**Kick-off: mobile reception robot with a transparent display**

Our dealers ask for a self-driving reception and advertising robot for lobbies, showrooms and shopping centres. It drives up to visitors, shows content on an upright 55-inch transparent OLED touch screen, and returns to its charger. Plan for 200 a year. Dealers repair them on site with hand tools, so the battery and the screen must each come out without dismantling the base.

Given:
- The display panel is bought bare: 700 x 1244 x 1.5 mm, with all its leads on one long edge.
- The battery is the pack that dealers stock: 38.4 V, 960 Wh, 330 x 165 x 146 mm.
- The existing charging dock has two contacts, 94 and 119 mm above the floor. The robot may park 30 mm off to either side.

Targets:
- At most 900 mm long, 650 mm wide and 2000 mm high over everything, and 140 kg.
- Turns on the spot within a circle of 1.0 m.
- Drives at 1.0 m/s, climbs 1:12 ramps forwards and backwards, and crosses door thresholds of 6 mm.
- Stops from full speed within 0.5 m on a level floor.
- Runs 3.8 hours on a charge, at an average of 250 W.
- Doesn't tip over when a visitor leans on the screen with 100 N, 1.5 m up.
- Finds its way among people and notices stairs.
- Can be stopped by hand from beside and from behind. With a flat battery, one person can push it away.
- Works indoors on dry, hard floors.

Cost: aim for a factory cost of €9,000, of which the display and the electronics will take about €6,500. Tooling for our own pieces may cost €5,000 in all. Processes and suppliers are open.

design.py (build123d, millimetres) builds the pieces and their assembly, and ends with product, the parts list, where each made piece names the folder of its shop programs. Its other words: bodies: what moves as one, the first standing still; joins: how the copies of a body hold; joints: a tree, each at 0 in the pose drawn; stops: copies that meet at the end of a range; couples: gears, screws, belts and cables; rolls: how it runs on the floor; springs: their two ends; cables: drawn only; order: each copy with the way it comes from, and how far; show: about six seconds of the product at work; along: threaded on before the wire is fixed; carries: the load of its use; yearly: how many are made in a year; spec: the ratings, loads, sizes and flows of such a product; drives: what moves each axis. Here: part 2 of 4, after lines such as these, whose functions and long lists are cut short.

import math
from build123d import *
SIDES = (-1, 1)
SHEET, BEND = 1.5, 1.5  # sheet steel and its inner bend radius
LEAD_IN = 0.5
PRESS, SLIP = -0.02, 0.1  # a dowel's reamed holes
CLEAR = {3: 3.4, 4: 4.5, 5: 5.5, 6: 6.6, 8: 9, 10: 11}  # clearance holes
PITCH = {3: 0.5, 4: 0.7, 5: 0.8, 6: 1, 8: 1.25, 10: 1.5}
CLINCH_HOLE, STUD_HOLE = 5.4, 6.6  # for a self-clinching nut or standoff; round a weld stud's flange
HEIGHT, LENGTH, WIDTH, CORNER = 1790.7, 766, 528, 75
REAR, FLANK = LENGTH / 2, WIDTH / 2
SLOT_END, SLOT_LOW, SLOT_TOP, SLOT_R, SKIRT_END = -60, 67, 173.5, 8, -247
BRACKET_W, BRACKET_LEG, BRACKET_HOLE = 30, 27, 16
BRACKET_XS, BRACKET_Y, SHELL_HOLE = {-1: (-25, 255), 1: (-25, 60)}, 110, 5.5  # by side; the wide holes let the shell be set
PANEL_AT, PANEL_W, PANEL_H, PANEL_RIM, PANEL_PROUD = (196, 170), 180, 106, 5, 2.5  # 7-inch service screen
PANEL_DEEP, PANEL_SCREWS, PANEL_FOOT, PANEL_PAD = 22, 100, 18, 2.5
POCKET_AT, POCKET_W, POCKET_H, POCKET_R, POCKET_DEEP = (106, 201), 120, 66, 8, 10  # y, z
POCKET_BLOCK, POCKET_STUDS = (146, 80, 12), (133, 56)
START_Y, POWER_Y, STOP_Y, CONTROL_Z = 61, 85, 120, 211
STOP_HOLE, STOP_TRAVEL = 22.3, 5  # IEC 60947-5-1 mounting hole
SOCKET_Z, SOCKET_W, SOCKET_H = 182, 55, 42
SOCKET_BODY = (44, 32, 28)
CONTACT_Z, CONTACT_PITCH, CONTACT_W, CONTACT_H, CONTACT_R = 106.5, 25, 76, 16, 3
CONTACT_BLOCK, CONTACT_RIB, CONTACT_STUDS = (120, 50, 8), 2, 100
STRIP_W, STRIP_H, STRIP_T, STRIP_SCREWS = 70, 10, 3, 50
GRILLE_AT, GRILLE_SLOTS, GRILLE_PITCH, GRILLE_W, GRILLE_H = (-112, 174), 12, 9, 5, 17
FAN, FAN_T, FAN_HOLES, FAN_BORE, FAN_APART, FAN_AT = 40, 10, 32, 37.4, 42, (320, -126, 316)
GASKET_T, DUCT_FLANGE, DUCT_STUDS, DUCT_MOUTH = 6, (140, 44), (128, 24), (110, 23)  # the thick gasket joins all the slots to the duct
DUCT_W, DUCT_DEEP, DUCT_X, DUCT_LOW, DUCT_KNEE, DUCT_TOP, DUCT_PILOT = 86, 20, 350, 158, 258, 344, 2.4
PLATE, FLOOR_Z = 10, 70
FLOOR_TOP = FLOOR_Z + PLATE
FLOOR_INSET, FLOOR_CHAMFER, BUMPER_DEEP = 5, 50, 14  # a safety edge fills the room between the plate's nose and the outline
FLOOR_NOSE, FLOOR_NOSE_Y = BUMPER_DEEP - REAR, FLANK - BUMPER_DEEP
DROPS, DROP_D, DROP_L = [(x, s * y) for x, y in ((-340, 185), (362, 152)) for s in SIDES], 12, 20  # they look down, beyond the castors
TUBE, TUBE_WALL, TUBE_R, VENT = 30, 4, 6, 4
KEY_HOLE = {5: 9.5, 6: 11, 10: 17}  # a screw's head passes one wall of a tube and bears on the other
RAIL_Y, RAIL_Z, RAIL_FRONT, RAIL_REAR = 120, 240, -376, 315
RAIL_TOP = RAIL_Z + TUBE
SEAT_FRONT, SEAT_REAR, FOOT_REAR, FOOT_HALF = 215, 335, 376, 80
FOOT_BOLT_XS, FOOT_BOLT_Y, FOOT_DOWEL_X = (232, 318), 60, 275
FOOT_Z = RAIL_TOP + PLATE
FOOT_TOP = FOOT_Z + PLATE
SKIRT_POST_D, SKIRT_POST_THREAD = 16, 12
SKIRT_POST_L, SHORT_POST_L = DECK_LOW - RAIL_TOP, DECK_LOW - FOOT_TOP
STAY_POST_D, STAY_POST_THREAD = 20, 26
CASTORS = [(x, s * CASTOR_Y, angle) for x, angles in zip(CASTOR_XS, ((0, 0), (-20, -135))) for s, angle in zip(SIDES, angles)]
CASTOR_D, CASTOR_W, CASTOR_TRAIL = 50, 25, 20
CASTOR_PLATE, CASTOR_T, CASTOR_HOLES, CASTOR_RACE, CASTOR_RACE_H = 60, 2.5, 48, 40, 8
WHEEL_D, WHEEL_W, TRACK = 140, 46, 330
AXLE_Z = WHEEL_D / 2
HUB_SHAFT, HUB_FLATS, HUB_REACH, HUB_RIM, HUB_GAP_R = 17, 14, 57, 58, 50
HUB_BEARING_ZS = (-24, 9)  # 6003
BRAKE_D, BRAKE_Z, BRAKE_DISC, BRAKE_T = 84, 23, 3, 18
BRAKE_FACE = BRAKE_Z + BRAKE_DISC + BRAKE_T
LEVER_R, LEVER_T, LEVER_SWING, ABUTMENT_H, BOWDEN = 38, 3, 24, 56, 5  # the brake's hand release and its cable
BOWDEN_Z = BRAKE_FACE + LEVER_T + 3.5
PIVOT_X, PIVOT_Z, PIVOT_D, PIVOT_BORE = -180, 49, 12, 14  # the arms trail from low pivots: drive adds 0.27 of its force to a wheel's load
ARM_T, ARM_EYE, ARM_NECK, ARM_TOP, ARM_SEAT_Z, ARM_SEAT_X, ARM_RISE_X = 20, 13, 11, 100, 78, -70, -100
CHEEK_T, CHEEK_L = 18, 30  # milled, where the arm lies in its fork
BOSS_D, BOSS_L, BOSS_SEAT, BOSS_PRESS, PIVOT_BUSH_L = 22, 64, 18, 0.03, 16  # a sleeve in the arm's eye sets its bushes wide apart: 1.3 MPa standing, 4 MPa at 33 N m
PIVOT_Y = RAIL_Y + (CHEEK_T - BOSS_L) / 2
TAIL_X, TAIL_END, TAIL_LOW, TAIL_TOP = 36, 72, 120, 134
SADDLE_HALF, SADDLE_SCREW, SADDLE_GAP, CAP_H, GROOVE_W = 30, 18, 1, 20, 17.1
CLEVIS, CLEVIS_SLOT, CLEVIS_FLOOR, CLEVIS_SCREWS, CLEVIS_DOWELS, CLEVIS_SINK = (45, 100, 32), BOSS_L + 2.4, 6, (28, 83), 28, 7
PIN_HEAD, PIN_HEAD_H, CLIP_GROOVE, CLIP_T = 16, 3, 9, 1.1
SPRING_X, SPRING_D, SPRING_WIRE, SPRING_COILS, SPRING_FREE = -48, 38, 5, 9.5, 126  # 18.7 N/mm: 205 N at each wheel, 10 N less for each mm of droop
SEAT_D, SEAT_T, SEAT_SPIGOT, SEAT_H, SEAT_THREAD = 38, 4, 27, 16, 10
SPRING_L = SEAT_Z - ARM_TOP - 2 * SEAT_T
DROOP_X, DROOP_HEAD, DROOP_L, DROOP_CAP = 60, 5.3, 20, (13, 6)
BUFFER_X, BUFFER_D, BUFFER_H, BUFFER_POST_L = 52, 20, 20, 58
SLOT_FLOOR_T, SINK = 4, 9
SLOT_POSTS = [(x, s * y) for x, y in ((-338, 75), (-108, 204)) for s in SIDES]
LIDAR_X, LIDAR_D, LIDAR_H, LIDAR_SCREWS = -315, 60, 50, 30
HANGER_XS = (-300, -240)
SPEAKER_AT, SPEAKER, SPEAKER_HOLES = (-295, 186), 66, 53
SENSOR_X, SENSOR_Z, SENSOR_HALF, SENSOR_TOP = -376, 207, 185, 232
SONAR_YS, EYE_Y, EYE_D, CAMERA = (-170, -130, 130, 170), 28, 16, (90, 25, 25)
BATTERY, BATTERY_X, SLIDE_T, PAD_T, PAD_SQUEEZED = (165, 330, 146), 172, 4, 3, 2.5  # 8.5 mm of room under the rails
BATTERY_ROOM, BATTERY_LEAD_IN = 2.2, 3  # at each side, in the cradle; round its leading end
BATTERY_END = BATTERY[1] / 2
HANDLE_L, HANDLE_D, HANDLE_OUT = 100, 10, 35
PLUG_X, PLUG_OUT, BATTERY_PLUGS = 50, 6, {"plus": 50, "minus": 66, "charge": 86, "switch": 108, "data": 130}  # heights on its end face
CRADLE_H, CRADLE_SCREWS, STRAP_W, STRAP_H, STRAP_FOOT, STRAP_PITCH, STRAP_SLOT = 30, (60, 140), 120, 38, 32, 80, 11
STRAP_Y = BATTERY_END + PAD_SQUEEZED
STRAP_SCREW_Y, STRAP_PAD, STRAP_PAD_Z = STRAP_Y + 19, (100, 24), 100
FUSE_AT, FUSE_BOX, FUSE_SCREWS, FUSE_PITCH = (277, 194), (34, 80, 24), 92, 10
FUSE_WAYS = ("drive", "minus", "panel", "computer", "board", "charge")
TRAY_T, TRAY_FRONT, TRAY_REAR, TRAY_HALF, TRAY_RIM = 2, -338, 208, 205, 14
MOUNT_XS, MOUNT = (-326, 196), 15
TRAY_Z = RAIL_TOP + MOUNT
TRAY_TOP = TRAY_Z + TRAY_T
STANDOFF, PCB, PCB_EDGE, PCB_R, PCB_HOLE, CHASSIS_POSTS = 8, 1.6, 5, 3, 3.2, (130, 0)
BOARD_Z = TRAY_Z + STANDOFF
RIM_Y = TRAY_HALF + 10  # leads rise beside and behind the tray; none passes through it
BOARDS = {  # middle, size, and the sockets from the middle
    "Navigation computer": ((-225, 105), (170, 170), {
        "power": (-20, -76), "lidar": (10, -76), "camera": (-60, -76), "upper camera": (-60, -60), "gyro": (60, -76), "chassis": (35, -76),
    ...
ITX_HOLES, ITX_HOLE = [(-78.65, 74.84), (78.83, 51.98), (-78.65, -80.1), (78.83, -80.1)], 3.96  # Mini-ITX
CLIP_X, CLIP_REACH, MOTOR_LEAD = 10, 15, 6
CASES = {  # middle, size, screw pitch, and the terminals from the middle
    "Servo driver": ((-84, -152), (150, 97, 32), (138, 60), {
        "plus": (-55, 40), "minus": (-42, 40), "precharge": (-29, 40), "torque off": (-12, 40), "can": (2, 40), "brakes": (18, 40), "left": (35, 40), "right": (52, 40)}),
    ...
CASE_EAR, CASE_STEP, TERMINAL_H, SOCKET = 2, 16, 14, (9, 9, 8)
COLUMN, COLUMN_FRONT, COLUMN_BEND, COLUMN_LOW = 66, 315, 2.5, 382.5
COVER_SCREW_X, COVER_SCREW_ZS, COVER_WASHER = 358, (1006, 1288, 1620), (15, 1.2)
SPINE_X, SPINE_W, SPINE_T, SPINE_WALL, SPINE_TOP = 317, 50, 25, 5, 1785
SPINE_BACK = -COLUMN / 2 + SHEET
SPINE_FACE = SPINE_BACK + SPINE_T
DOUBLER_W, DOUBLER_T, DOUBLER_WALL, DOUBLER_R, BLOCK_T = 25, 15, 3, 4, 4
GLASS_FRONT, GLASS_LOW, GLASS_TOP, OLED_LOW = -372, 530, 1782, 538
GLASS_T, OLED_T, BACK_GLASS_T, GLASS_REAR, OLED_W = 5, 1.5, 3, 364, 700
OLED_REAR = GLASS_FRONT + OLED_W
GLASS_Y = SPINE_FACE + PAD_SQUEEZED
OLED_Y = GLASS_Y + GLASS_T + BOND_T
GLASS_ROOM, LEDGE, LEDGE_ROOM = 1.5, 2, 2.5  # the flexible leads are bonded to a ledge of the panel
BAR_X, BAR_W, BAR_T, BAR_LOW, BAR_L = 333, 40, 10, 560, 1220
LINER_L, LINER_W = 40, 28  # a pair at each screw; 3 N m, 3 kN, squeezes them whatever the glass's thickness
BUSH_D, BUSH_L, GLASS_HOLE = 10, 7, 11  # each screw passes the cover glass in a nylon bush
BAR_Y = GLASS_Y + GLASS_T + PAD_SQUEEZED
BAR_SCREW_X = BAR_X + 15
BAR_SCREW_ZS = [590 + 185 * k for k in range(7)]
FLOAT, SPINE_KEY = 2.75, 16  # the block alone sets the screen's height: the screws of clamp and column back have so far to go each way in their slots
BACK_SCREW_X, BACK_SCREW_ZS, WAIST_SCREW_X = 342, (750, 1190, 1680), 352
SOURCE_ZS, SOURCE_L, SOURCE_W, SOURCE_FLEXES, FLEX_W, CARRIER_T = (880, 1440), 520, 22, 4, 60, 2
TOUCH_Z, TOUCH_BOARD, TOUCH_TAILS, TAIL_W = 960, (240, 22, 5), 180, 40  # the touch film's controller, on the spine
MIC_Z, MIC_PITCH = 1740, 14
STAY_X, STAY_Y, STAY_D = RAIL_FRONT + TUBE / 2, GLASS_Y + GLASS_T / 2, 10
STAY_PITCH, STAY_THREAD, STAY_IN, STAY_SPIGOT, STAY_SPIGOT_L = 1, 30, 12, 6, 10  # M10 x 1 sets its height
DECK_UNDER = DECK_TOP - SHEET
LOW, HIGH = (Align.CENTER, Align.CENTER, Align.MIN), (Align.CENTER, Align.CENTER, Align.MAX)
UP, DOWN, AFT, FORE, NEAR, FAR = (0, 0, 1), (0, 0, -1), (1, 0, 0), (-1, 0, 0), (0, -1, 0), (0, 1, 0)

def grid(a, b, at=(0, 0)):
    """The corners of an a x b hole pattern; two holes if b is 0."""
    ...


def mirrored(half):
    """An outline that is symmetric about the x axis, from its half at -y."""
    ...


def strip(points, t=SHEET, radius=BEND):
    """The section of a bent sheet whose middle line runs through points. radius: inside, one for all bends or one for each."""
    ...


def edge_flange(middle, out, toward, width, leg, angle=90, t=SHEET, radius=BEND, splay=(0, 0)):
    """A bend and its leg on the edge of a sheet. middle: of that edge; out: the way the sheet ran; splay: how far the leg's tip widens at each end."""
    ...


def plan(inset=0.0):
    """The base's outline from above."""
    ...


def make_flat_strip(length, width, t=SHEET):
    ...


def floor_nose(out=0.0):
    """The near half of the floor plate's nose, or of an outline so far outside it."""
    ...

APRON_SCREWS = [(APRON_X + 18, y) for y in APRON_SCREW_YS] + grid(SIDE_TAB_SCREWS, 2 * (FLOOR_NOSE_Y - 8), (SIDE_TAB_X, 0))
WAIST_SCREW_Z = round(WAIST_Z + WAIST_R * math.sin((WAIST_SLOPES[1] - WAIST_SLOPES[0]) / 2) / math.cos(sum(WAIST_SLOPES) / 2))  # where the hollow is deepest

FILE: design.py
def make_service_screen():
    with BuildPart() as case:
        with BuildSketch():
            RectangleRounded(PANEL_W, PANEL_H, 8)
        extrude(amount=PANEL_PROUD)
        fillet(case.edges().group_by(Axis.Z)[-1], 1)
        with BuildSketch():
            RectangleRounded(PANEL_W - 2 * PANEL_RIM, PANEL_H - 2 * PANEL_RIM, 3)
        extrude(amount=-PANEL_DEEP)
        with Locations((0, 0, PANEL_PROUD)):
            Box(PANEL_W - 22, PANEL_H - 16, 2, align=HIGH, mode=Mode.SUBTRACT)
        with Locations(*[(x, y, -PANEL_DEEP) for x, y in grid(PANEL_SCREWS, 0)]):
            Cylinder(4 / 2, 9, align=LOW, mode=Mode.SUBTRACT)
    return case.part


def make_service_glass():
    with BuildPart() as glass:
        with Locations((0, 0, PANEL_PROUD - 2)):
            Box(PANEL_W - 22, PANEL_H - 16, 1.2, align=LOW)
    return glass.part


def make_screen_bracket():
    """Screwed to the service screen, it bears on the shell through four squeezed rubber pads and so pulls the bezel tight."""
    x, foot, web = PANEL_W / 2 - 2, -1.5 * SHEET - PANEL_PAD, -PANEL_DEEP - SHEET / 2
    with BuildPart() as bracket:
        with BuildSketch(Plane.XZ):
            add(strip([(-x - PANEL_FOOT, foot), (-x, foot), (-x, web), (x, web), (x, foot), (x + PANEL_FOOT, foot)]))
        extrude(amount=15, both=True)
        with Locations(*[(x, y, -PANEL_DEEP) for x, y in grid(PANEL_SCREWS, 0)]):
            Hole(CLEAR[4] / 2, SHEET)
    return bracket.part


def make_screen_pad():
    with BuildPart() as pad:
        Cone(5.9, 7, PAD_T, align=HIGH)
    return pad.part


def make_charge_socket():
    w, h, deep = SOCKET_BODY
    with BuildPart() as socket:
        with BuildSketch():
            RectangleRounded(SOCKET_W, SOCKET_H, 2)
        extrude(amount=3)
        with BuildSketch(Plane.XY.offset(3)):  # the gap round its flap, and the thumb grip
            RectangleRounded(SOCKET_W - 10, SOCKET_H - 9, 2)
            RectangleRounded(SOCKET_W - 12, SOCKET_H - 11, 1, mode=Mode.SUBTRACT)
            with Locations((6, 2)):
                Circle(5)
        extrude(amount=-1.2, mode=Mode.SUBTRACT)
        with BuildSketch():
            RectangleRounded(w, h, 1)
        extrude(amount=-deep)
        with BuildSketch(Plane.XZ):  # snap catches
            for s in SIDES:
                Polygon(*[(s * w / 2, -SHEET), (s * w / 2, -9), (s * (w / 2 + 0.8), -SHEET)][::s], align=None)
        extrude(amount=5, both=True)
    return socket.part


CONTROLS = [(START_Y, 12.3), (POWER_Y, 19.3), (STOP_Y, STOP_HOLE)]


def make_control_pocket():
    """The recess of the rear controls. z = 0 is the shell's inner face."""
    with BuildPart() as pocket:
        Box(*POCKET_BLOCK, align=HIGH)
        with BuildSketch():
            RectangleRounded(POCKET_W, POCKET_H, POCKET_R)
        extrude(amount=SHEET - POCKET_DEEP, mode=Mode.SUBTRACT)
        for y, d in CONTROLS:
            with Locations((y - POCKET_AT[0], CONTROL_Z - POCKET_AT[1])):
                Hole(d / 2)
        with Locations(*grid(*POCKET_STUDS)):
            Hole(STUD_HOLE / 2)
    return pocket.part


RIB_PLAY, STRIP_PLAY, STRIP_R = 0.5, 0.3, 2.5
TERMINALS = [(0, s * CONTACT_PITCH / 2) for s in SIDES]  # a screw clamps spring washer, lug and brass sleeve to each strip, clear of the plastic
SLEEVE_L, LUG_T, LUG_L, LUG_BARREL = 8, 0.8, 15, 4.5


def make_contact_block():
    """It insulates the dock contacts from the shell. z = 0 is the shell's inner face."""
    with BuildPart() as block:
        Box(*CONTACT_BLOCK, align=HIGH)
        with BuildSketch(), GridLocations(0, CONTACT_PITCH, 1, 2):
            RectangleRounded(CONTACT_W - RIB_PLAY, CONTACT_H - RIB_PLAY, CONTACT_R)
        extrude(amount=CONTACT_RIB)
        with BuildSketch(Plane.XY.offset(CONTACT_RIB)), GridLocations(0, CONTACT_PITCH, 1, 2):
            RectangleRounded(STRIP_W + STRIP_PLAY, STRIP_H + STRIP_PLAY, STRIP_R)
        extrude(amount=-STRIP_T, mode=Mode.SUBTRACT)
        with Locations(*grid(STRIP_SCREWS, CONTACT_PITCH)):
            Hole(CLEAR[3] / 2)
        with Locations(*grid(CONTACT_STUDS, 0), *TERMINALS):
            Hole(STUD_HOLE / 2)
    return block.part


def make_dock_contact():
    with BuildPart() as contact:
        with BuildSketch():
            RectangleRounded(STRIP_W, STRIP_H, STRIP_R)
        extrude(amount=STRIP_T)
        with Locations(*grid(STRIP_SCREWS, 0), (0, 0)):
            Hole(3 / 2)
    return contact.part


def make_dock_lug():
    """Its barrel points to -x."""
    with BuildPart() as lug:
        with BuildSketch():
            Circle(7 / 2)
            Rectangle(LUG_L / 2 + 1, 4, align=(Align.MAX, Align.CENTER))
            Circle(3.2 / 2, mode=Mode.SUBTRACT)
        extrude(amount=LUG_T)
        with BuildSketch(Plane.YZ.offset(-LUG_L)), Locations((0, LUG_BARREL / 2 + LUG_T / 2)):
            Circle(LUG_BARREL / 2)
        extrude(amount=LUG_L / 2)
    return lug.part


def make_fan_gasket():
    with BuildPart() as gasket:
        with BuildSketch():
            RectangleRounded(*DUCT_FLANGE, 3)
            RectangleRounded(*DUCT_MOUTH, 2, mode=Mode.SUBTRACT)
            with Locations(*grid(*DUCT_STUDS)):
                Circle(2.5, mode=Mode.SUBTRACT)
        extrude(amount=GASKET_T)
    return gasket.part


FAN_PLACES = grid(FAN_APART, 0, FAN_AT[1:])
FAN_SCREWS = [(y + k * FAN_HOLES / 2, z + k * FAN_HOLES / 2) for y, z in FAN_PLACES for k in SIDES]


DUCT_REAR = REAR - SHEET - GASKET_T


def duct_lines():
    """The middle lines of the duct's front and back, from the side. It leads room air from the grille up to the fans,
    which blow it forward over the tray; it leaves by the wheel wells."""
    (x, _, _), h = FAN_AT, SHEET / 2
    front = [(DUCT_REAR - SHEET, DUCT_LOW), (DUCT_X + h, DUCT_LOW), (DUCT_X + h, DUCT_KNEE), (x + h, DUCT_KNEE + DUCT_X - x), (x + h, DUCT_TOP - h), (x + DUCT_DEEP - SHEET, DUCT_TOP - h)]
    back = [(DUCT_REAR - h, DUCT_LOW - h), (DUCT_REAR - h, DUCT_KNEE), (x + DUCT_DEEP - h, DUCT_KNEE + DUCT_REAR - x - DUCT_DEEP), (x + DUCT_DEEP - h, DUCT_TOP)]
    return front, back


def make_duct_front():
    with BuildPart() as front:
        with BuildSketch(Plane.XZ.offset(-FAN_AT[1])):
            add(strip(duct_lines()[0]))
        extrude(amount=DUCT_W / 2, both=True)
        with BuildSketch(Plane.YZ.offset(FAN_AT[0])):
            for d, places in ((FAN_BORE, FAN_PLACES), (DUCT_PILOT, FAN_SCREWS)):
                with Locations(*places):
                    Circle(d / 2)
        extrude(amount=SHEET, mode=Mode.SUBTRACT)
    return front.part


def make_duct_back():
    with BuildPart() as back:
        with BuildSketch(Plane.XZ.offset(-FAN_AT[1])):
            add(strip(duct_lines()[1]))
        extrude(amount=DUCT_W / 2, both=True)
        with BuildSketch(Plane.YZ.offset(DUCT_REAR)), Locations(GRILLE_AT):  # flange
            RectangleRounded(*DUCT_FLANGE, 3)
            with Locations(*grid(*DUCT_STUDS)):
                Circle(CLEAR[3] / 2, mode=Mode.SUBTRACT)
        extrude(amount=-SHEET)
        with BuildSketch(Plane.YZ.offset(DUCT_REAR)), Locations((FAN_AT[1], GRILLE_AT[1])):
            RectangleRounded(DUCT_W - 4, DUCT_MOUTH[1], 2)
        extrude(amount=-SHEET, mode=Mode.SUBTRACT)
    return back.part


def make_duct_side():
    front, back = duct_lines()
    with BuildPart() as wall:
        with BuildSketch(Plane.XZ) as between:
            Polygon(*back, *reversed(front), align=None)
            add([strip(front), strip(back)], mode=Mode.SUBTRACT)
        extrude(between.sketch.faces().sort_by(SortBy.AREA)[-1], amount=SHEET / 2, both=True)
    return wall.part


def make_fan_frame():
    """It blows toward -z."""
    with BuildPart() as frame:
        with BuildSketch():
            RectangleRounded(FAN, FAN, 3.5)
            Circle(FAN_BORE / 2, mode=Mode.SUBTRACT)
            with Locations(*grid(FAN_HOLES, FAN_HOLES)):
                Circle(3.5 / 2, mode=Mode.SUBTRACT)
        extrude(amount=FAN_T)
        with BuildSketch():  # motor base on its struts
            Circle(21 / 2)
            with PolarLocations(14, 3):
                Rectangle(10, 3)
        extrude(amount=2)
    return frame.part


def make_fan_rotor():
    with BuildPart() as rotor:
        with Locations((0, 0, 2)):
            Cylinder(21 / 2, FAN_T - 2.5, align=LOW)
        with Locations((0, 0, 6)), PolarLocations(13.6, 7):
            Box(8, 9, 0.8, rotation=(35, 0, 0))
    return rotor.part


def make_computer_fan():
    with BuildPart() as fan:
        add([make_fan_frame(), make_fan_rotor()])
    return fan.part


# ---------------------------------------------------------------- frame


def turned(point, at, angle):
    """A point of a turned piece, in the frame."""
    c, s = math.cos(math.radians(angle)), math.sin(math.radians(angle))
    return (at[0] + c * point[0] - s * point[1], at[1] + s * point[0] + c * point[1])


BRACKETS = [((x, s * (FLANK - SHEET)), 90 + 90 * s) for s in SIDES for x in BRACKET_XS[s]] + [((REAR - SHEET, s * BRACKET_Y), 90) for s in SIDES]
SHELL_SCREWS = [turned((0, BRACKET_HOLE), at, angle) for at, angle in BRACKETS]
CASTOR_SCREWS = [p for x, y, _ in CASTORS for p in grid(CASTOR_HOLES, CASTOR_HOLES, (x, y))]
PIVOT_SCREWS = [p for s in SIDES for p in grid(*CLEVIS_SCREWS, (PIVOT_X, s * PIVOT_Y))]
PIVOT_DOWELS = [p for s in SIDES for p in grid(CLEVIS_DOWELS, 0, (PIVOT_X, s * PIVOT_Y))]
STRAP_SCREWS = grid(STRAP_PITCH, 0, (BATTERY_X, STRAP_SCREW_Y))
CRADLE_SCREW_PLACES = grid(*CRADLE_SCREWS, (BATTERY_X, 0))
FUSE_SCREW_PLACES = [(FUSE_AT[0], FUSE_AT[1] + s * FUSE_SCREWS / 2) for s in SIDES]
FOOT_BOLTS = [(x, s * FOOT_BOLT_Y) for x in FOOT_BOLT_XS for s in SIDES]
FOOT_DOWELS = [(FOOT_DOWEL_X, s * FOOT_BOLT_Y) for s in SIDES]
FOOT_DOWEL, PIVOT_DOWEL = 8, 5
EARTH_AT = (228, -RIM_Y)
FLOOR_THREADS = {
    4: [*APRON_SCREWS, *CRADLE_SCREW_PLACES, *FUSE_SCREW_PLACES],
    5: [*STRAP_SCREWS, EARTH_AT],
    6: PIVOT_SCREWS,
    8: [(DROOP_X, s * RAIL_Y) for s in SIDES],
}


def make_floor_plate():
    side, tyre = FLANK - FLOOR_INSET, WHEEL_D / 2 + 8
    inner, outer = TRACK / 2 - WHEEL_W / 2 - 6, TRACK / 2 + WHEEL_W / 2 + 5
    nose = [(0, -side), (SLOT_END + 15, -side), (SLOT_END + 5, -FLOOR_NOSE_Y), *floor_nose()[1:]]
    brake, brake_y, arm_x, arm_y = BRAKE_D / 2 + 8, TRACK / 2 + BOWDEN_Z + 10, ARM_RISE_X - 8, RAIL_Y - ARM_T / 2 - 6
    with BuildSketch(mode=Mode.PRIVATE) as well:  # for wheel, brake, arm and motor lead
        Polygon((-30, 80), (45, 80), (45, inner), (tyre, inner), (tyre, outer), (brake, outer), (brake, brake_y), (-brake, brake_y), (-brake, outer), (-tyre, outer),
                (-tyre, inner), (arm_x, inner), (arm_x, arm_y), (-30, arm_y), align=None)
        fillet(well.vertices(), 6)
    with BuildPart() as plate:
        with BuildSketch(Plane.XY.offset(FLOOR_Z)):
            add(plan(FLOOR_INSET))
            Rectangle(LENGTH, WIDTH, align=(Align.MAX, Align.CENTER), mode=Mode.SUBTRACT)
            Polygon(*mirrored(nose)[::-1], align=None)
            add([well.sketch, well.sketch.mirror(Plane.XZ)], mode=Mode.SUBTRACT)
            with Locations((REAR, 0)):
                RectangleRounded(110, 70, 6, mode=Mode.SUBTRACT)  # for the dock receivers
        extrude(amount=PLATE)
        for d, places in [*FLOOR_THREADS.items(), (PIVOT_DOWEL + PRESS, PIVOT_DOWELS), (SHELL_HOLE, SHELL_SCREWS), (CLEAR[4], SLOT_POSTS), (CLEAR[6], CASTOR_SCREWS), (DROP_D + 0.5, DROPS)]:
            with Locations(*places):
                Hole(d / 2)
    return plate.part


def tube_section(w, h, wall=TUBE_WALL, r=TUBE_R):
    with BuildSketch(mode=Mode.PRIVATE) as section:
        RectangleRounded(w, h, r)
        RectangleRounded(w - 2 * wall, h - 2 * wall, r - wall, mode=Mode.SUBTRACT)
    return section.sketch


POST_L = RAIL_Z - FLOOR_TOP


def make_post():
    with BuildPart() as post:
        with BuildSketch():
            add(tube_section(TUBE, TUBE))
        extrude(amount=POST_L)
        with Locations((TUBE / 2, 0, POST_L / 2)):
            Cylinder(VENT / 2, 2 * TUBE_WALL + 1, rotation=(0, 90, 0), mode=Mode.SUBTRACT)
    return post.part


RAIL_SCREWS = {5: HANGER_XS, SEAT_THREAD: [SPRING_X]}


def make_rail():
    with BuildPart() as rail:
        with BuildSketch(Plane.YZ.offset(RAIL_FRONT)):
            add(tube_section(TUBE, TUBE))
        extrude(amount=RAIL_REAR - RAIL_FRONT)
        for d, xs in RAIL_SCREWS.items():
            with Locations(*[(x, 0, 0) for x in xs]):
                Hole(CLEAR[d] / 2)
                Cylinder(KEY_HOLE[d] / 2, TUBE, align=LOW, mode=Mode.SUBTRACT)
        with Locations(*[(x, 0, 0) for x in MOUNT_XS]):
            Cylinder(4 / 2, TUBE, align=LOW, mode=Mode.SUBTRACT)
    return rail.part


def make_rail_plug():
    bore = TUBE - 2 * TUBE_WALL
    with BuildPart() as plug:
        with BuildSketch():
            RectangleRounded(TUBE, TUBE, TUBE_R)
        extrude(amount=2.5)
        with BuildSketch():
            RectangleRounded(bore, bore, TUBE_R - TUBE_WALL)
            Rectangle(bore - 4, bore - 4, mode=Mode.SUBTRACT)
        extrude(amount=-14)
    return plug.part


CROSS_L = 2 * RAIL_Y - TUBE


def make_cross_rail():
    with BuildPart() as rail:
        with BuildSketch(Plane.XZ):
            add(tube_section(TUBE, TUBE))
        extrude(amount=CROSS_L / 2, both=True)
        with Locations((0, CROSS_L / 4, 0)):
            Cylinder(VENT / 2, TUBE, align=HIGH, mode=Mode.SUBTRACT)
    return rail.part


STAY_POST_L, CORE_BEYOND = DECK_UNDER - RAIL_TOP, 5


def make_tapped_post(d, length, thread, pitch, deep):
    with BuildPart() as post:
        Cylinder(d / 2, length, align=LOW)
        with Locations((0, 0, length)):
            Cylinder(thread / 2, deep, align=HIGH, mode=Mode.SUBTRACT)
            Cylinder((thread - pitch) / 2, deep + CORE_BEYOND, align=HIGH, mode=Mode.SUBTRACT)
    return post.part


def make_stay_post():
    return make_tapped_post(STAY_POST_D, STAY_POST_L, STAY_D, STAY_PITCH, STAY_POST_THREAD)


def make_skirt_post():
    return make_tapped_post(SKIRT_POST_D, SKIRT_POST_L, 6, PITCH[6], SKIRT_POST_THREAD)


def make_short_skirt_post():
    return make_tapped_post(SKIRT_POST_D, SHORT_POST_L, 6, PITCH[6], SKIRT_POST_THREAD)


def make_buffer_post():
    return make_tapped_post(SKIRT_POST_D, BUFFER_POST_L, 6, PITCH[6], SKIRT_POST_THREAD)


def make_column_seat():
    half = RAIL_Y + TUBE / 2 - 8
    with BuildPart() as seat:
        with BuildSketch(Plane.XY.offset(RAIL_TOP)) as outline:
            Polygon(*mirrored([(SEAT_FRONT, -half), (RAIL_REAR - 8, -half), (RAIL_REAR - 8, -FOOT_HALF), (SEAT_REAR, -FOOT_HALF)]), align=None)
            fillet(outline.vertices(), 6)
        extrude(amount=PLATE)
        with Locations((0, 0, FOOT_Z)):
            with Locations(*FOOT_BOLTS):
                Hole(10 / 2)
            with Locations(*FOOT_DOWELS):
                Hole((FOOT_DOWEL + PRESS) / 2)
    return seat.part


# ---------------------------------------------------------------- castors and drive


def make_castor_plate():
    crown = CASTOR_T + CASTOR_RACE_H + CASTOR_T
    with BuildPart() as plate:
        with BuildSketch():
            RectangleRounded(CASTOR_PLATE, CASTOR_PLATE, 5)
            with Locations(*grid(CASTOR_HOLES, CASTOR_HOLES)):
                Circle(CLEAR[6] / 2, mode=Mode.SUBTRACT)
        extrude(amount=-CASTOR_T)
        with Locations((0, 0, -CASTOR_T)):  # upper ball race
            Cone(0.46 * CASTOR_RACE, 0.36 * CASTOR_RACE, CASTOR_RACE_H / 2, align=HIGH)
        Cylinder(4, crown + 0.1, align=HIGH)  # king pin, riveted under the fork
        with Locations((0, 0, -crown - 0.1)):
            Cylinder(6, 2, align=HIGH)
    return plate.part


def make_castor_fork():
    top, axle, inside = -CASTOR_T - CASTOR_RACE_H, CASTOR_D / 2 - FLOOR_Z, CASTOR_W + 4
    with BuildPart() as fork:
        with BuildSketch(Plane.YZ):
            y, z = (inside + CASTOR_T) / 2, top - CASTOR_T / 2
            add(strip([(-y, -FLOOR_Z), (-y, z), (y, z), (y, -FLOOR_Z)], CASTOR_T, CASTOR_T))
        extrude(amount=CASTOR_D, both=True)
        with BuildSketch(Plane.XZ):
            Polygon((-CASTOR_RACE / 2, top), (-CASTOR_RACE / 2, top - 6), (CASTOR_TRAIL - 5, axle - 5), (CASTOR_TRAIL + 7, axle), (CASTOR_RACE / 2, top), align=None)
            with Locations((CASTOR_TRAIL, axle)):
                Circle(7.5)
        extrude(amount=CASTOR_D, both=True, mode=Mode.INTERSECT)
        with Locations((0, 0, top)):  # lower ball race
            Cone(CASTOR_RACE / 2, 0.46 * CASTOR_RACE, CASTOR_RACE_H / 2, align=LOW)
            Cylinder(4.05, 3 * CASTOR_RACE_H, mode=Mode.SUBTRACT)
        with Locations((CASTOR_TRAIL, 0, axle)):
            Cylinder(3, inside + 2 * CASTOR_T + 3, rotation=(90, 0, 0))
    return fork.part


def make_castor_wheel():
    with BuildPart() as wheel:
        with Locations(Location((CASTOR_TRAIL, 0, CASTOR_D / 2 - FLOOR_Z), (90, 0, 0))):
            Cylinder(CASTOR_D / 2, CASTOR_W)
            fillet(wheel.edges().filter_by(GeomType.CIRCLE), 4)
            with Locations((0, 0, -CASTOR_W / 2), (0, 0, CASTOR_W / 2)):
                Cylinder(0.34 * CASTOR_D, 4, mode=Mode.SUBTRACT)
            Cylinder(8, CASTOR_W + 3.7)
            Hole(3.05)
    return wheel.part


def make_revolved(section):
    """A round piece about z, from its half section (radius, z)."""
    with BuildPart() as piece:
        with BuildSketch(Plane.XZ):
            Polygon(*section, align=None)
        revolve(axis=Axis.Z)
    return piece.part


def make_ring(bore, outside, z0, z1):
    return make_revolved([(bore / 2, z0), (outside / 2, z0), (outside / 2, z1), (bore / 2, z1)])


# The hub motor lies about z, the tyre's middle at z = 0, the shaft toward -z.
def make_hub_shaft():
    r, (inner, outer), end = HUB_SHAFT / 2, HUB_BEARING_ZS, BRAKE_FACE
    with BuildPart() as shaft:
        add(make_revolved([(4, -HUB_REACH), (r - 0.5, -HUB_REACH), (r, 0.5 - HUB_REACH), (r, inner + 10), (10, inner + 10), (10, outer), (r, outer), (r, end), (0, end), (0, end - 6), (4, end - 6)]))
        with Locations(*[(0, s * (HUB_FLATS / 2 + 2), -HUB_REACH) for s in SIDES]):
            Box(HUB_SHAFT, 4, ARM_T + 2, align=LOW, mode=Mode.SUBTRACT)
    return shaft.part


def make_hub_stator():
    with BuildPart() as stator:
        with BuildSketch(Plane.XY.offset(-10)):
            Circle(HUB_GAP_R)
            with PolarLocations(HUB_GAP_R - 6, 27):  # slots
                Rectangle(14, 2.5, mode=Mode.SUBTRACT)
            with PolarLocations(22, 6):
                Circle(6, mode=Mode.SUBTRACT)
            Circle(10, mode=Mode.SUBTRACT)
        extrude(amount=18)
    return stator.part


def make_hub_winding():
    return make_ring(76, 2 * HUB_GAP_R - 4, 8, 14)


def make_hub_encoder():
    """Hall sensors and the magnetic encoder's ring board."""
    return make_ring(50, 2 * HUB_GAP_R - 4, -10 - PCB, -10)


def make_hub_magnets():
    with BuildPart() as magnets:
        add(make_ring(2 * HUB_GAP_R + 1, 2 * HUB_GAP_R + 7, -11, 9))
        with PolarLocations(HUB_GAP_R + 0.5, 30):
            Box(4, 1, 30, mode=Mode.SUBTRACT)
    return magnets.part


def make_hub_cup():
    r, seat = HUB_GAP_R + 3.5, HUB_BEARING_ZS[1]
    return make_revolved([(r, -17), (HUB_RIM, -17), (HUB_RIM, 21), (26, 21), (23, BRAKE_Z), (9, BRAKE_Z), (9, 20), (15, 20), (15, seat + 10), (17.5, seat + 10), (17.5, seat), (22, seat), (24, 17), (r, 17)])


def make_hub_cover():
    seat = HUB_BEARING_ZS[0]
    return make_revolved([(9, seat - 2), (23, seat - 2), (26, -21), (HUB_RIM, -21), (HUB_RIM, -17), (22, -17), (22, seat + 10), (17.5, seat + 10), (17.5, seat), (14, seat), (14, seat - 0.5), (9, seat - 0.5)])


def make_hub_brake_disc():
    return make_ring(HUB_SHAFT + 1, BRAKE_D - 4, BRAKE_Z, BRAKE_Z + BRAKE_DISC)


def make_hub_brake():
    """Coil, springs and armature, keyed to the shaft: without current they clamp the disc, which turns with the cup."""
    z, r = BRAKE_Z + BRAKE_DISC, BRAKE_D / 2
    with BuildPart() as brake:
        add(make_revolved([(HUB_SHAFT / 2, z), (r, z), (r, BRAKE_FACE - 2), (r - 2, BRAKE_FACE), (HUB_SHAFT / 2, BRAKE_FACE)]))
        with Locations((LEVER_R, ABUTMENT_H, BRAKE_FACE - 6)):  # abutment of the release cable
            Box(12, ABUTMENT_H - 10, 4, align=(Align.CENTER, Align.MAX, Align.MIN))
            Box(12, 6, BOWDEN_Z + 11 - BRAKE_FACE, align=(Align.CENTER, Align.MAX, Align.MIN))
        with Locations((LEVER_R, ABUTMENT_H, BOWDEN_Z)):
            Cylinder(BOWDEN / 2 + 0.5, 14, rotation=(90, 0, 0), mode=Mode.SUBTRACT)
    return brake.part


LEVER_PIN = turned((LEVER_R, 0), (0, 0), -LEVER_SWING / 2)


def make_brake_lever():
    """It turns a ball ramp in the brake, which lifts the armature off the disc; the brake's springs turn it back."""
    with BuildPart() as lever:
        with BuildSketch(Plane.XY.offset(BRAKE_FACE)):
            Circle(15)
            SlotCenterPoint((LEVER_PIN[0] / 2, LEVER_PIN[1] / 2), LEVER_PIN, 10)
        extrude(amount=LEVER_T)
        with Locations((*LEVER_PIN, BOWDEN_Z)):
            Cylinder(3, 2 * (BOWDEN_Z - BRAKE_FACE - LEVER_T))
    return lever.part


def make_hub_tyre():
    with BuildPart() as tyre:
        Cylinder(WHEEL_D / 2, WHEEL_W)
        fillet(tyre.edges().filter_by(GeomType.CIRCLE), 9)
        Hole(HUB_RIM)
    return tyre.part


SADDLE_Z = AXLE_Z + SADDLE_GAP / 2
ARM_THREAD, ARM_CORE = 19, 24


def arm_outline(stock=0.0):
    """The arm from the side; stock: what is left under the saddle to be milled."""
    low, high, saddle = PIVOT_Z - ARM_NECK, PIVOT_Z + ARM_NECK, SADDLE_Z - stock
    with BuildSketch(mode=Mode.PRIVATE) as outline:
        Polygon((PIVOT_X, high), (PIVOT_X, low), (ARM_RISE_X + 12, low), (ARM_SEAT_X + 10, ARM_SEAT_Z), (-SADDLE_HALF, ARM_SEAT_Z), (-SADDLE_HALF, saddle), (SADDLE_HALF, saddle),
                (SADDLE_HALF, ARM_SEAT_Z), (TAIL_X, TAIL_LOW), (TAIL_END, TAIL_LOW), (TAIL_END, TAIL_TOP), (TAIL_X - 14, TAIL_TOP), (0, ARM_TOP), (ARM_SEAT_X, ARM_TOP), (ARM_RISE_X, high), align=None)
        fillet(outline.vertices().filter_by(lambda v: v.X > PIVOT_X and abs(v.Y - saddle) > 1), 4)
        with Locations((PIVOT_X, PIVOT_Z)):
            Circle(ARM_EYE)
    return outline.sketch


def slot_lips(builder, across, width, z):
    """The two edges at the mouth of a slot."""
    return builder.edges().filter_by_position(Axis.Z, z - 0.01, z + 0.01).filter_by_position(across, -width / 2 - 0.01, width / 2 + 0.01)

def make_arm():
    with BuildPart() as arm:
        with BuildSketch(Plane.XZ):
            add(arm_outline())
            with Locations((PIVOT_X, PIVOT_Z)):
                Circle(BOSS_SEAT / 2, mode=Mode.SUBTRACT)  # H7, for the sleeve
            with Locations((0, AXLE_Z)):
                Rectangle(GROOVE_W, HUB_FLATS, mode=Mode.SUBTRACT)  # takes the hub shaft's flat
        extrude(amount=ARM_T / 2, both=True)
        with Locations(*[(PIVOT_X, s * (CHEEK_T + ARM_T) / 2, PIVOT_Z) for s in SIDES]):
            Box(2 * CHEEK_L, ARM_T, 4 * ARM_EYE, mode=Mode.SUBTRACT)
        chamfer(arm.edges().filter_by(GeomType.CIRCLE).filter_by(lambda e: abs(e.radius - BOSS_SEAT / 2) < 0.01), LEAD_IN)
        chamfer(slot_lips(arm, Axis.X, GROOVE_W, SADDLE_Z), LEAD_IN)
        with Locations(*[(s * SADDLE_SCREW, 0, SADDLE_Z) for s in SIDES]):
            Cylinder(8 / 2, ARM_THREAD, align=LOW, mode=Mode.SUBTRACT)
            Cylinder(6.8 / 2, ARM_CORE, align=LOW, mode=Mode.SUBTRACT)
        with Locations((SPRING_X, 0, ARM_TOP)):
            Hole(CLEAR[SEAT_THREAD] / 2)
    return arm.part


def make_pivot_sleeve():
    """Pressed into the arm's eye up to its shoulder; its bore, H7, takes a flanged bush at each end."""
    bore, seat, r, c = PIVOT_BORE / 2, (BOSS_SEAT + BOSS_PRESS) / 2, BOSS_D / 2, LEAD_IN
    return make_revolved([(bore + c, 0), (seat - c, 0), (seat, c), (seat, CHEEK_T), (r, CHEEK_T), (r, BOSS_L), (bore + c, BOSS_L), (bore, BOSS_L - c), (bore, c)])


def make_shaft_cap():
    """It stops 1 mm short of the saddle, so that its screws squeeze the shaft's flats: 15 N m, 10 kN each."""
    with BuildPart() as cap:
        Box(2 * SADDLE_HALF, ARM_T, CAP_H, align=HIGH)
        Box(GROOVE_W, ARM_T, (HUB_FLATS - SADDLE_GAP) / 2, align=HIGH, mode=Mode.SUBTRACT)
        chamfer(slot_lips(cap, Axis.X, GROOVE_W, 0), LEAD_IN)
        with Locations(*grid(2 * SADDLE_SCREW, 0)):
            Hole(CLEAR[8] / 2)
    return cap.part


def make_pivot_block():
    """It hangs under the floor plate, slot down."""
    with BuildPart() as block:
        Box(*CLEVIS, align=LOW)
        with Locations((0, 0, CLEVIS_FLOOR)):
            Box(CLEVIS[0], CLEVIS_SLOT, CLEVIS[2], align=LOW, mode=Mode.SUBTRACT)
        with Locations((0, 0, FLOOR_Z - PIVOT_Z)):
            Cylinder(PIVOT_D / 2, CLEVIS[1], rotation=(90, 0, 0), mode=Mode.SUBTRACT)  # H7, reamed in line
        chamfer(slot_lips(block, Axis.Y, CLEVIS_SLOT, CLEVIS[2]), 2 * LEAD_IN)
        mouths = block.edges().filter_by(GeomType.CIRCLE).sort_by(Axis.Y)
        chamfer([mouths[0], mouths[-1]], LEAD_IN)
        with Locations(*[(x, y, CLEVIS[2]) for x, y in grid(*CLEVIS_SCREWS)]):
            CounterBoreHole(CLEAR[6] / 2, KEY_HOLE[6] / 2, CLEVIS_SINK)
        with Locations(*grid(CLEVIS_DOWELS, 0)):
            Hole((PIVOT_DOWEL + SLIP) / 2)
    return block.part


PIN_D, PIN_GROOVE_Z, PIN_GROOVE_W = PIVOT_D - 0.04, CLEVIS[1] + 0.3, CLIP_T + 0.05
PIN_L = CLEVIS[1] + 5


def make_pivot_pin():
    r, top = PIN_D / 2, PIN_GROOVE_Z + PIN_GROOVE_W
    return make_revolved([(0, -PIN_HEAD_H), (PIN_HEAD / 2, -PIN_HEAD_H), (PIN_HEAD / 2, 0), (r, 0), (r, PIN_GROOVE_Z), (CLIP_GROOVE / 2, PIN_GROOVE_Z),
                          (CLIP_GROOVE / 2, top), (r, top), (r, PIN_L - 1), (r - 1, PIN_L), (0, PIN_L)])


def make_bush():
    return make_revolved([(6, -PIVOT_BUSH_L), (6.6, -PIVOT_BUSH_L), (7, 0.8 - PIVOT_BUSH_L), (7, 0), (10, 0), (10, 1), (6, 1)])


def make_spring_seat():
    r, bore = SEAT_SPIGOT / 2, SEAT_THREAD / 2
    return make_revolved([(bore, 0), (SEAT_D / 2, 0), (SEAT_D / 2, SEAT_T), (r, SEAT_T), (r, SEAT_H - 2), (r - 2, SEAT_H), (bore, SEAT_H)])


def make_spring():
    return make_ring(SPRING_D - 2 * SPRING_WIRE, SPRING_D, 0, SPRING_L)


def make_mount_plate(d, thread, stud):
    """The steel foot of a rubber buffer, with its stud."""
    with BuildPart() as plate:
        Cylinder(d / 2, 2, align=LOW)
        Cylinder(thread / 2, stud, align=HIGH)
    return plate.part


def make_buffer_rubber():
    return make_revolved([(0, 2), (BUFFER_D / 2, 2), (BUFFER_D / 2 - 2, BUFFER_H), (0, BUFFER_H)])


def make_mount_rubber():
    r = MOUNT / 2
    return make_revolved([(0, 2), (r, 2), (r, MOUNT - 2), (3.5, MOUNT - 2), (3.5, MOUNT - 8), (0, MOUNT - 8)])


def make_mount_top():
    r = MOUNT / 2
    return make_revolved([(2, MOUNT - 8), (3.5, MOUNT - 8), (3.5, MOUNT - 2), (r, MOUNT - 2), (r, MOUNT), (2, MOUNT)])


# ---------------------------------------------------------------- battery and electronics


def make_battery():
    """Handle and keyed plugs face the door."""
    with BuildPart() as pack:
        Box(*BATTERY, align=LOW)
        fillet(pack.edges().filter_by(Axis.Y), 6)
        chamfer(pack.faces().sort_by(Axis.Y)[0].edges(), BATTERY_LEAD_IN)
        with BuildSketch(Plane.YZ), Locations((BATTERY_END, BATTERY[2] - HANDLE_L / 2 - 5)):
            RectangleRounded(2 * (HANDLE_OUT + HANDLE_D), HANDLE_L, 15)
            RectangleRounded(2 * HANDLE_OUT, HANDLE_L - 2 * HANDLE_D, 5, mode=Mode.SUBTRACT)
        extrude(amount=HANDLE_D, both=True)
        with Locations(*[(PLUG_X, BATTERY_END, z) for z in BATTERY_PLUGS.values()]):
            Box(16, 2 * PLUG_OUT, 16)
    return pack.part


def make_battery_cradle():
    """Open toward the door."""
    l, stop = BATTERY[0] + 2 * (BATTERY_ROOM - BEND), BEND - STRAP_Y
    middle, w = (BATTERY_END + stop) / 2, BATTERY_END - stop
    with BuildPart() as cradle:
        with Locations((0, middle)):
            Box(l, w, SHEET, align=LOW)
        for s in SIDES:
            add(edge_flange((s * l / 2, middle, SHEET / 2), (s, 0, 0), UP, w - 20, CRADLE_H))
        add(edge_flange((0, stop, SHEET / 2), NEAR, UP, l - 20, CRADLE_H))
        with Locations(*grid(*CRADLE_SCREWS)):
            Hole(CLEAR[4] / 2)
    return cradle.part


def make_battery_pad():
    """The battery slides on it, over the heads of the cradle's screws."""
    with BuildPart() as pad:
        with BuildSketch():
            RectangleRounded(BATTERY[0] - 6, BATTERY[1] - 6, 5)
            with Locations(*grid(*CRADLE_SCREWS)):
                Circle(6, mode=Mode.SUBTRACT)
        extrude(amount=SLIDE_T)
    return pad.part


def make_strap_pad():
    return make_flat_strip(*STRAP_PAD, PAD_T)


def make_battery_strap():
    """Pushed up in its slots, it clamps the battery between two rubber pads."""
    y, foot = STRAP_Y + SHEET / 2, FLOOR_TOP + SHEET / 2
    with BuildPart() as strap:
        with BuildSketch(Plane.YZ.offset(BATTERY_X)):
            add(strip([(y, FLOOR_TOP + STRAP_H), (y, foot), (STRAP_Y + STRAP_FOOT, foot)]))
        extrude(amount=STRAP_W / 2, both=True)
        with BuildSketch(Plane.XY.offset(FLOOR_TOP)), Locations(*STRAP_SCREWS):
            SlotOverall(STRAP_SLOT, CLEAR[5], rotation=90)
        extrude(amount=SHEET, mode=Mode.SUBTRACT)
    return strap.part


FUSE_TERMINALS = {name: (9, (k - 3) * FUSE_PITCH) for k, name in enumerate(FUSE_WAYS)}


def make_fuse_box():
    with BuildPart() as box:
        Box(FUSE_BOX[0], FUSE_SCREWS + 12, CASE_EAR, align=LOW)
        Box(*FUSE_BOX, align=LOW)
        with Locations(*[(-x, y, FUSE_BOX[2]) for name, (x, y) in FUSE_TERMINALS.items() if name != "minus"]):  # the fuses' heads
            Box(12, 4, 8, align=LOW)
        with Locations(*[(0, s * FUSE_SCREWS / 2) for s in SIDES]):
            Hole(CLEAR[4] / 2)
    return box.part


def board_holes(name, placed=True):
    (x, y), (l, w), _ = BOARDS[name]
    holes = ITX_HOLES if name == "Navigation computer" else grid(l - 2 * PCB_EDGE, w - 2 * PCB_EDGE)
    if name == "Chassis board":  # more where plugs and fuses are pushed in
        holes += [(0, s * (w / 2 - PCB_EDGE)) for s in SIDES] + grid(*CHASSIS_POSTS)
    return [(x + a, y + b) for a, b in holes] if placed else holes


BOARD_SCREWS = [p for name in BOARDS for p in board_holes(name)]
CASE_SCREWS = [p for at, _, pitch, _ in CASES.values() for p in grid(*pitch, at)]
MOUNTS = [(x, s * RAIL_Y) for x in MOUNT_XS for s in SIDES]


def make_tray():
    y, z = TRAY_HALF - TRAY_T / 2, TRAY_Z + TRAY_T / 2
    with BuildPart() as tray:
        with BuildSketch(Plane.YZ.offset(TRAY_FRONT)):
            add(strip([(-y, TRAY_Z + TRAY_RIM), (-y, z), (y, z), (y, TRAY_Z + TRAY_RIM)], TRAY_T, TRAY_T))
        extrude(amount=TRAY_REAR - TRAY_FRONT)
        for d, places in ((CLINCH_HOLE, BOARD_SCREWS + CASE_SCREWS), (CLEAR[4], MOUNTS)):
            with Locations(*places):
                Hole(d / 2)
    return tray.part


def make_lead_clip():
    """It grips a motor lead, so that the arm's swing doesn't reach the driver's terminal."""
    with BuildPart() as clip:
        Box(19, 17, 2, align=LOW)
        Box(4, 6, CLIP_REACH, align=LOW)
        with Locations((0, 0, CLIP_REACH)):
            Cylinder(MOTOR_LEAD / 2 + 1.5, 6, rotation=(90, 0, 0))
            Cylinder(MOTOR_LEAD / 2, 6, rotation=(90, 0, 0), mode=Mode.SUBTRACT)
    return clip.part


def make_bare_board(name):
    with BuildPart() as board:
        with BuildSketch():
            RectangleRounded(*BOARDS[name][1], PCB_R)
            with Locations(*board_holes(name, placed=False)):
                Circle((ITX_HOLE if name == "Navigation computer" else PCB_HOLE) / 2, mode=Mode.SUBTRACT)
        extrude(amount=PCB)
    return board.part


def make_chassis_board():
    """Charge inputs, precharge, controller, and drivers for contactor, brakes, lights and fans."""
    return make_bare_board("Chassis board")


def make_module(name, *chips):
    """A bought board with its keyed sockets; chips: (x, y, length, width, height)."""
    with BuildPart() as module:
        add(make_bare_board(name))
        with Locations(*[(x, y, PCB) for x, y in BOARDS[name][2].values()]):
            Box(*SOCKET, align=LOW)
            with Locations((SOCKET[0] / 2, 0, 0)):
                Box(2, 3, SOCKET[2], align=LOW)
        for x, y, *size in chips:
            with Locations((x, y, PCB)):
                Box(*size, align=LOW)
    return module.part


def make_heat_sink(l, w, h):
    with BuildPart() as sink:
        Box(l, w, h, align=LOW)
        with Locations((0, 0, 3)), GridLocations(0, 6, 1, int(w / 6)):
            Box(l, 4, h, align=LOW, mode=Mode.SUBTRACT)
    return sink.part


def make_case(name):
    """A bought unit in a case with two ears and a row of terminals on a step."""
    _, (l, w, h), pitch, terminals = CASES[name]
    with BuildPart() as case:
        Box(l, w, CASE_EAR, align=LOW)
        Box(l - 24, w, h, align=LOW)
        for edge in {math.copysign(w / 2, y) for _, y in terminals.values()}:
            with Locations((0, edge, TERMINAL_H - 6)):
                Box(l, 2 * CASE_STEP - 2, h, align=LOW, mode=Mode.SUBTRACT)
        with Locations(*[(x, y, TERMINAL_H) for x, y in terminals.values()]):
            Box(11, 11, 6, align=HIGH)
        if pitch[1]:
            with Locations((0, -CASE_STEP / 2, h)), GridLocations(0, 8, 1, int((w - CASE_STEP) / 8) - 1):  # cooling fins
                Box(l, 5, 6, align=HIGH, mode=Mode.SUBTRACT)
        with Locations(*grid(*pitch)):
            Hole(CLEAR[4] / 2)
    return case.part


def make_lidar():
    with BuildPart() as lidar:
        Box(LIDAR_D, LIDAR_D, 22, align=LOW)
        fillet(lidar.edges().filter_by(Axis.Z), 10)
        with Locations((0, 0, 22)):
            Cone(LIDAR_D / 2 - 2, LIDAR_D / 2 - 4, LIDAR_H - 22, align=LOW)  # the window round its rotor
        fillet(lidar.edges().group_by(Axis.Z)[-1], 2)
        with Locations(*grid(LIDAR_SCREWS, LIDAR_SCREWS)):
            Cylinder(3 / 2, 8, align=LOW, mode=Mode.SUBTRACT)
    return lidar.part


def make_camera():
    """It looks along +z."""
    with BuildPart() as camera:
        with BuildSketch():
            SlotOverall(*CAMERA[:2])
        extrude(amount=-CAMERA[2])
        with Locations(*grid(2 * EYE_Y, 0)):
            Cylinder(EYE_D / 2 - 0.5, 5, align=LOW)
        with Locations(*grid(EYE_Y - 6, 0)):
            Cylinder(3 / 2, 7, align=HIGH, mode=Mode.SUBTRACT)
    return camera.part


def make_speaker():
    """Its flange lies on z = 0, the sound goes to -z."""
    with BuildPart() as speaker:
        with BuildSketch():
            RectangleRounded(SPEAKER, SPEAKER, 7)
            Circle(28, mode=Mode.SUBTRACT)
            with Locations(*grid(SPEAKER_HOLES, SPEAKER_HOLES)):
                Circle(3.6 / 2, mode=Mode.SUBTRACT)
        extrude(amount=2)
        add(make_revolved([(28, 2), (30, 2), (22.5, 20), (22.5, 34), (0, 34), (0, 12), (9, 16)]))
    return speaker.part


def make_antenna():
    return make_flat_strip(70, 24, 4)


# ---------------------------------------------------------------- inside the column


def make_column_foot():
    with BuildPart() as foot:
        with BuildSketch(Plane.XY.offset(FOOT_Z)):
            with Locations(((SEAT_FRONT + FOOT_REAR) / 2, 0)):
                RectangleRounded(FOOT_REAR - SEAT_FRONT, 2 * FOOT_HALF, 8)
            with Locations((SPINE_X + SPINE_W / 2, SPINE_BACK + SPINE_T / 2)):
                Circle(5, mode=Mode.SUBTRACT)  # vent and drain of the spine
            with Locations(*FOOT_BOLTS):
                Circle(CLEAR[10] / 2, mode=Mode.SUBTRACT)
        extrude(amount=PLATE)
        with Locations((0, 0, FOOT_TOP)):
            with Locations(*FOOT_DOWELS):
                Hole((FOOT_DOWEL + SLIP) / 2)
    return foot.part


SPINE_AXIS = (SPINE_X + SPINE_W / 2, SPINE_BACK + SPINE_T / 2)


def make_spine():
    with BuildPart() as spine:
        with BuildSketch(Plane.XY.offset(FOOT_TOP)), Locations(SPINE_AXIS):
            add(tube_section(SPINE_W, SPINE_T, SPINE_WALL))
        extrude(amount=SPINE_TOP - FOOT_TOP)
        with Locations(*[(COVER_SCREW_X, SPINE_BACK, z) for z in COVER_SCREW_ZS]):
            Cylinder(5 / 2, 2 * SPINE_WALL + 1, rotation=(90, 0, 0), mode=Mode.SUBTRACT)
        with Locations(*[(BAR_SCREW_X, SPINE_BACK, z) for z in BAR_SCREW_ZS]):
            Cylinder(SPINE_KEY / 2, 2 * SPINE_WALL + 1, rotation=(90, 0, 0), mode=Mode.SUBTRACT)
        with BuildSketch(Plane.XZ.offset(-SPINE_FACE)), Locations(*[(BAR_SCREW_X, z) for z in BAR_SCREW_ZS]):
            SlotCenterToCenter(2 * FLOAT, CLEAR[5], rotation=90)
        extrude(amount=SPINE_WALL, mode=Mode.SUBTRACT)
        with Locations((WAIST_SCREW_X, SPINE_FACE, WAIST_SCREW_Z)):
            Cylinder(4 / 2, 2 * SPINE_WALL + 1, rotation=(90, 0, 0), mode=Mode.SUBTRACT)
    return spine.part


DOUBLER_L = GLASS_LOW - BLOCK_T - FOOT_TOP


def make_doubler():
    """It stiffens the spine's root and carries the weight of the glass."""
    with BuildPart() as doubler:
        with BuildSketch():
            add(tube_section(DOUBLER_W, DOUBLER_T, DOUBLER_WALL, DOUBLER_R))
        extrude(amount=DOUBLER_L)
    return doubler.part


def make_setting_block():
    return make_flat_strip(DOUBLER_W, DOUBLER_T - 1, BLOCK_T)


def make_glass_liner():
    with BuildPart() as liner:
        Box(LINER_L, LINER_W, PAD_T, align=LOW)
        Hole(BUSH_D / 2)
    return liner.part


def make_clamp_bar():
    """Bonded to the cover glass on the bench, it carries the panel's driver boards; the screen is fitted and changed as one with it."""
    with BuildPart() as bar:
        with Locations((BAR_X, BAR_Y, BAR_LOW)):
            Box(BAR_W, BAR_T, BAR_L, align=Align.MIN)
        for d, x, zs in ((5, BAR_SCREW_X, BAR_SCREW_ZS), (4, BACK_SCREW_X, BACK_SCREW_ZS)):
            with Locations(*[(x, BAR_Y, z) for z in zs]):
                Cylinder(d / 2, 3 * BAR_T, rotation=(90, 0, 0), mode=Mode.SUBTRACT)
    return bar.part


SOURCE_X, SOURCE_Y = BAR_X + BAR_W - SOURCE_W, BAR_Y + BAR_T + CARRIER_T + PCB
FLEX_T = 0.3


def make_source_board():
    """A driver board of the panel on its insulating carrier."""
    with BuildPart() as board:
        with Locations((SOURCE_X, SOURCE_Y, 0)):
            Box(SOURCE_W, CARRIER_T + PCB, SOURCE_L, align=(Align.MIN, Align.MAX, Align.CENTER))
        with Locations((SOURCE_X + 14, SOURCE_Y, 0)):
            with Locations(*[(0, 0, 60 * k) for k in range(-3, 5)]):
                Box(8, 1.2, 14, align=(Align.CENTER, Align.MIN, Align.CENTER))
            with Locations((0, 0, 15 - SOURCE_L / 2)):
                Box(12, 4, 20, align=(Align.CENTER, Align.MIN, Align.CENTER))  # socket of the flat cable
    return board.part


def make_flex(corners, width):
    with BuildPart() as flex:
        with BuildSketch():
            add(strip(corners, FLEX_T, 1.5))
        extrude(amount=width / 2, both=True)
    return flex.part


def make_panel_flex():
    y, top = OLED_Y + OLED_T + FLEX_T / 2, SOURCE_Y + FLEX_T / 2
    return make_flex([(OLED_REAR - LEDGE, y), (BAR_X - 2, y), (BAR_X - 2, top), (SOURCE_X + 7, top)], FLEX_W)


def make_touch_tail():
    """It takes the film's rows or columns to a socket of the controller."""
    x, y = SPINE_X + SPINE_W + TOUCH_BOARD[2] + FLEX_T / 2, GLASS_Y + GLASS_T + FLEX_T / 2
    return make_flex([(GLASS_REAR - 8, y), (x, y), (x, SPINE_AXIS[1])], TAIL_W)


def make_touch_controller():
    l, w, h = TOUCH_BOARD
    with BuildPart() as board:
        Box(l, w, 1 + PCB, align=LOW)
        with Locations(*grid(TOUCH_TAILS, 0)):  # sockets of the tails
            Box(TAIL_W + 4, 10, h, align=LOW)
        Box(14, 14, h - 1, align=LOW)
        with Locations((3 - l / 2, 0)):  # USB socket
            Box(6, 9, h, align=LOW)
    return board.part


def make_microphone():
    with BuildPart() as array:
        Box(20, 4 * MIC_PITCH, 4, align=LOW)
        with Locations((0, 0, 4)), GridLocations(0, MIC_PITCH, 1, 4):
            Cylinder(4, COLUMN / 2 - SHEET - BAR_Y - BAR_T - 4.5, align=LOW)  # capsules in rubber boots
    return array.part


# ---------------------------------------------------------------- standard parts


def make_screw(d, length, head, head_h, key, dome=False):
    with BuildPart() as screw:
        Cylinder(d / 2, length, align=HIGH)
        chamfer(screw.edges().group_by(Axis.Z)[0], 0.1 * d)
        Cylinder(head / 2, head_h, align=LOW)
        fillet(screw.edges().group_by(Axis.Z)[-1], (0.8 if dome else 0.1) * head_h)
        with BuildSketch(Plane.XY.offset(head_h)):
            RegularPolygon(key / 2, 6, major_radius=False)
        extrude(amount=-0.55 * head_h, mode=Mode.SUBTRACT)
    return screw.part


def make_cap_screw(d, length):  # ISO 4762
    head, key = {3: (5.5, 2.5), 4: (7, 3), 5: (8.5, 4), 6: (10, 5), 8: (13, 6), 10: (16, 8)}[d]
    return make_screw(d, length, head, d, key)


def make_button_screw(d, length):  # ISO 7380
    head, key = {3: (5.7, 2), 4: (7.6, 2.5), 5: (9.5, 3), 6: (10.5, 4), 8: (14, 5)}[d]
    return make_screw(d, length, head, 0.55 * d, key, dome=True)


def make_countersunk_screw(length):  # ISO 10642 M4
    with BuildPart() as screw:
        add(make_revolved([(0, 0), (0, -length), (1.6, -length), (2, 0.4 - length), (2, 2 - SINK / 2), (SINK / 2, 0)]))
        with BuildSketch():
            RegularPolygon(2.5 / 2, 6, major_radius=False)
        extrude(amount=-1.5, mode=Mode.SUBTRACT)
    return screw.part


def make_droop_bolt():  # M8
    with BuildPart() as bolt:
        with BuildSketch():
            RegularPolygon(13 / 2, 6, major_radius=False)
        extrude(amount=DROOP_HEAD)
        Cylinder(8 / 2, DROOP_L, align=HIGH)
    return bolt.part


def make_droop_cap():
    with BuildPart() as cap:
        with Locations((0, 0, DROOP_HEAD)):
            Cylinder(DROOP_CAP[0] / 2, DROOP_CAP[1], align=LOW)
    return cap.part


def make_nut(d, flats, h, flange=0.0):
    with BuildPart() as nut:
        with BuildSketch():
            RegularPolygon(flats / 2, 6, major_radius=False)
        extrude(amount=h)
        if flange:
            Cylinder(flange / 2, 0.8, align=LOW)
        Hole(d / 2)
    return nut.part


def make_lock_nut(d):  # ISO 10511
    flats, h, top = {3: (5.5, 2.4, 4), 6: (10, 5.2, 7)}[d]
    with BuildPart() as nut:
        add(make_nut(d, flats, h))
        add(make_revolved([(d / 2, h), (0.47 * flats, h), (0.4 * flats, top), (d / 2, top)]))
    return nut.part


def make_clinch_nut():  # M4
    return make_revolved([(2, -0.9), (2.7, -0.9), (2.7, 0), (3.95, 0), (3.95, 2), (2, 2)])


def make_weld_stud(d, length):  # ISO 13918 PT
    return make_revolved([(0, 0), (d / 2 + 0.75, 0), (d / 2 + 0.75, 1), (d / 2, 1), (d / 2, length - 0.4), (d / 2 - 0.4, length), (0, length)])


def make_pillar(d, flats, length, stud=0.0):
    """A hexagon standoff, tapped at the top, and below with a stud or tapped too."""
    with BuildPart() as pillar:
        with BuildSketch():
            RegularPolygon(flats / 2, 6, major_radius=False)
        extrude(amount=length)
        with Locations((0, 0, length)):
            Cylinder(d / 2, 2.5 * d, align=HIGH, mode=Mode.SUBTRACT)
        if stud:
            Cylinder(d / 2, stud, align=HIGH)
        else:
            Cylinder(d / 2, 2.5 * d, align=LOW, mode=Mode.SUBTRACT)
    return pillar.part


def make_dowel(d, length):  # ISO 2338
    with BuildPart() as dowel:
        Cylinder(d / 2, length, align=LOW)
        chamfer(dowel.edges().filter_by(GeomType.CIRCLE), 0.6)
    return dowel.part


def make_e_clip():  # DIN 6799
    with BuildPart() as clip:
        Cylinder(18.5 / 2, CLIP_T, align=LOW)
        Hole(CLIP_GROOVE / 2)
        Box(18.5, 0.85 * CLIP_GROOVE, 3 * CLIP_T, align=(Align.MIN, Align.CENTER, Align.CENTER), mode=Mode.SUBTRACT)
    return clip.part


# ---------------------------------------------------------------- places of the copies


def at(point, way=UP, x_way=None):
    return Plane(point, x_dir=x_way, z_dir=way).location


def level(points, z, way=UP):
    return [at((x, y, z), way, AFT) for x, y in points]


def side(x, z, proud=0.0):
    return at((x, -FLANK - proud, z), NEAR, AFT)


def far(x, z, proud=0.0):
    return at((x, FLANK + proud, z), FAR, AFT)


def rear(y, z, proud=0.0):
    return at((REAR + proud, y, z), AFT, FAR)


def front(y, x):
    return at((x, y, SENSOR_Z), FORE, NEAR)


def on_tray(name):
    return [Pos(*BOARDS[name][0], BOARD_Z) if name in BOARDS else Pos(*CASES[name][0], TRAY_TOP)]


COMPUTER_SINK = (90, 86, 28)
HANDS = ("left", "right")
HERE, FLIP = [Pos()], Rot(180, 0, 0)
SWIVELS = [Location((x, y, FLOOR_Z), angle) for x, y, angle in CASTORS]
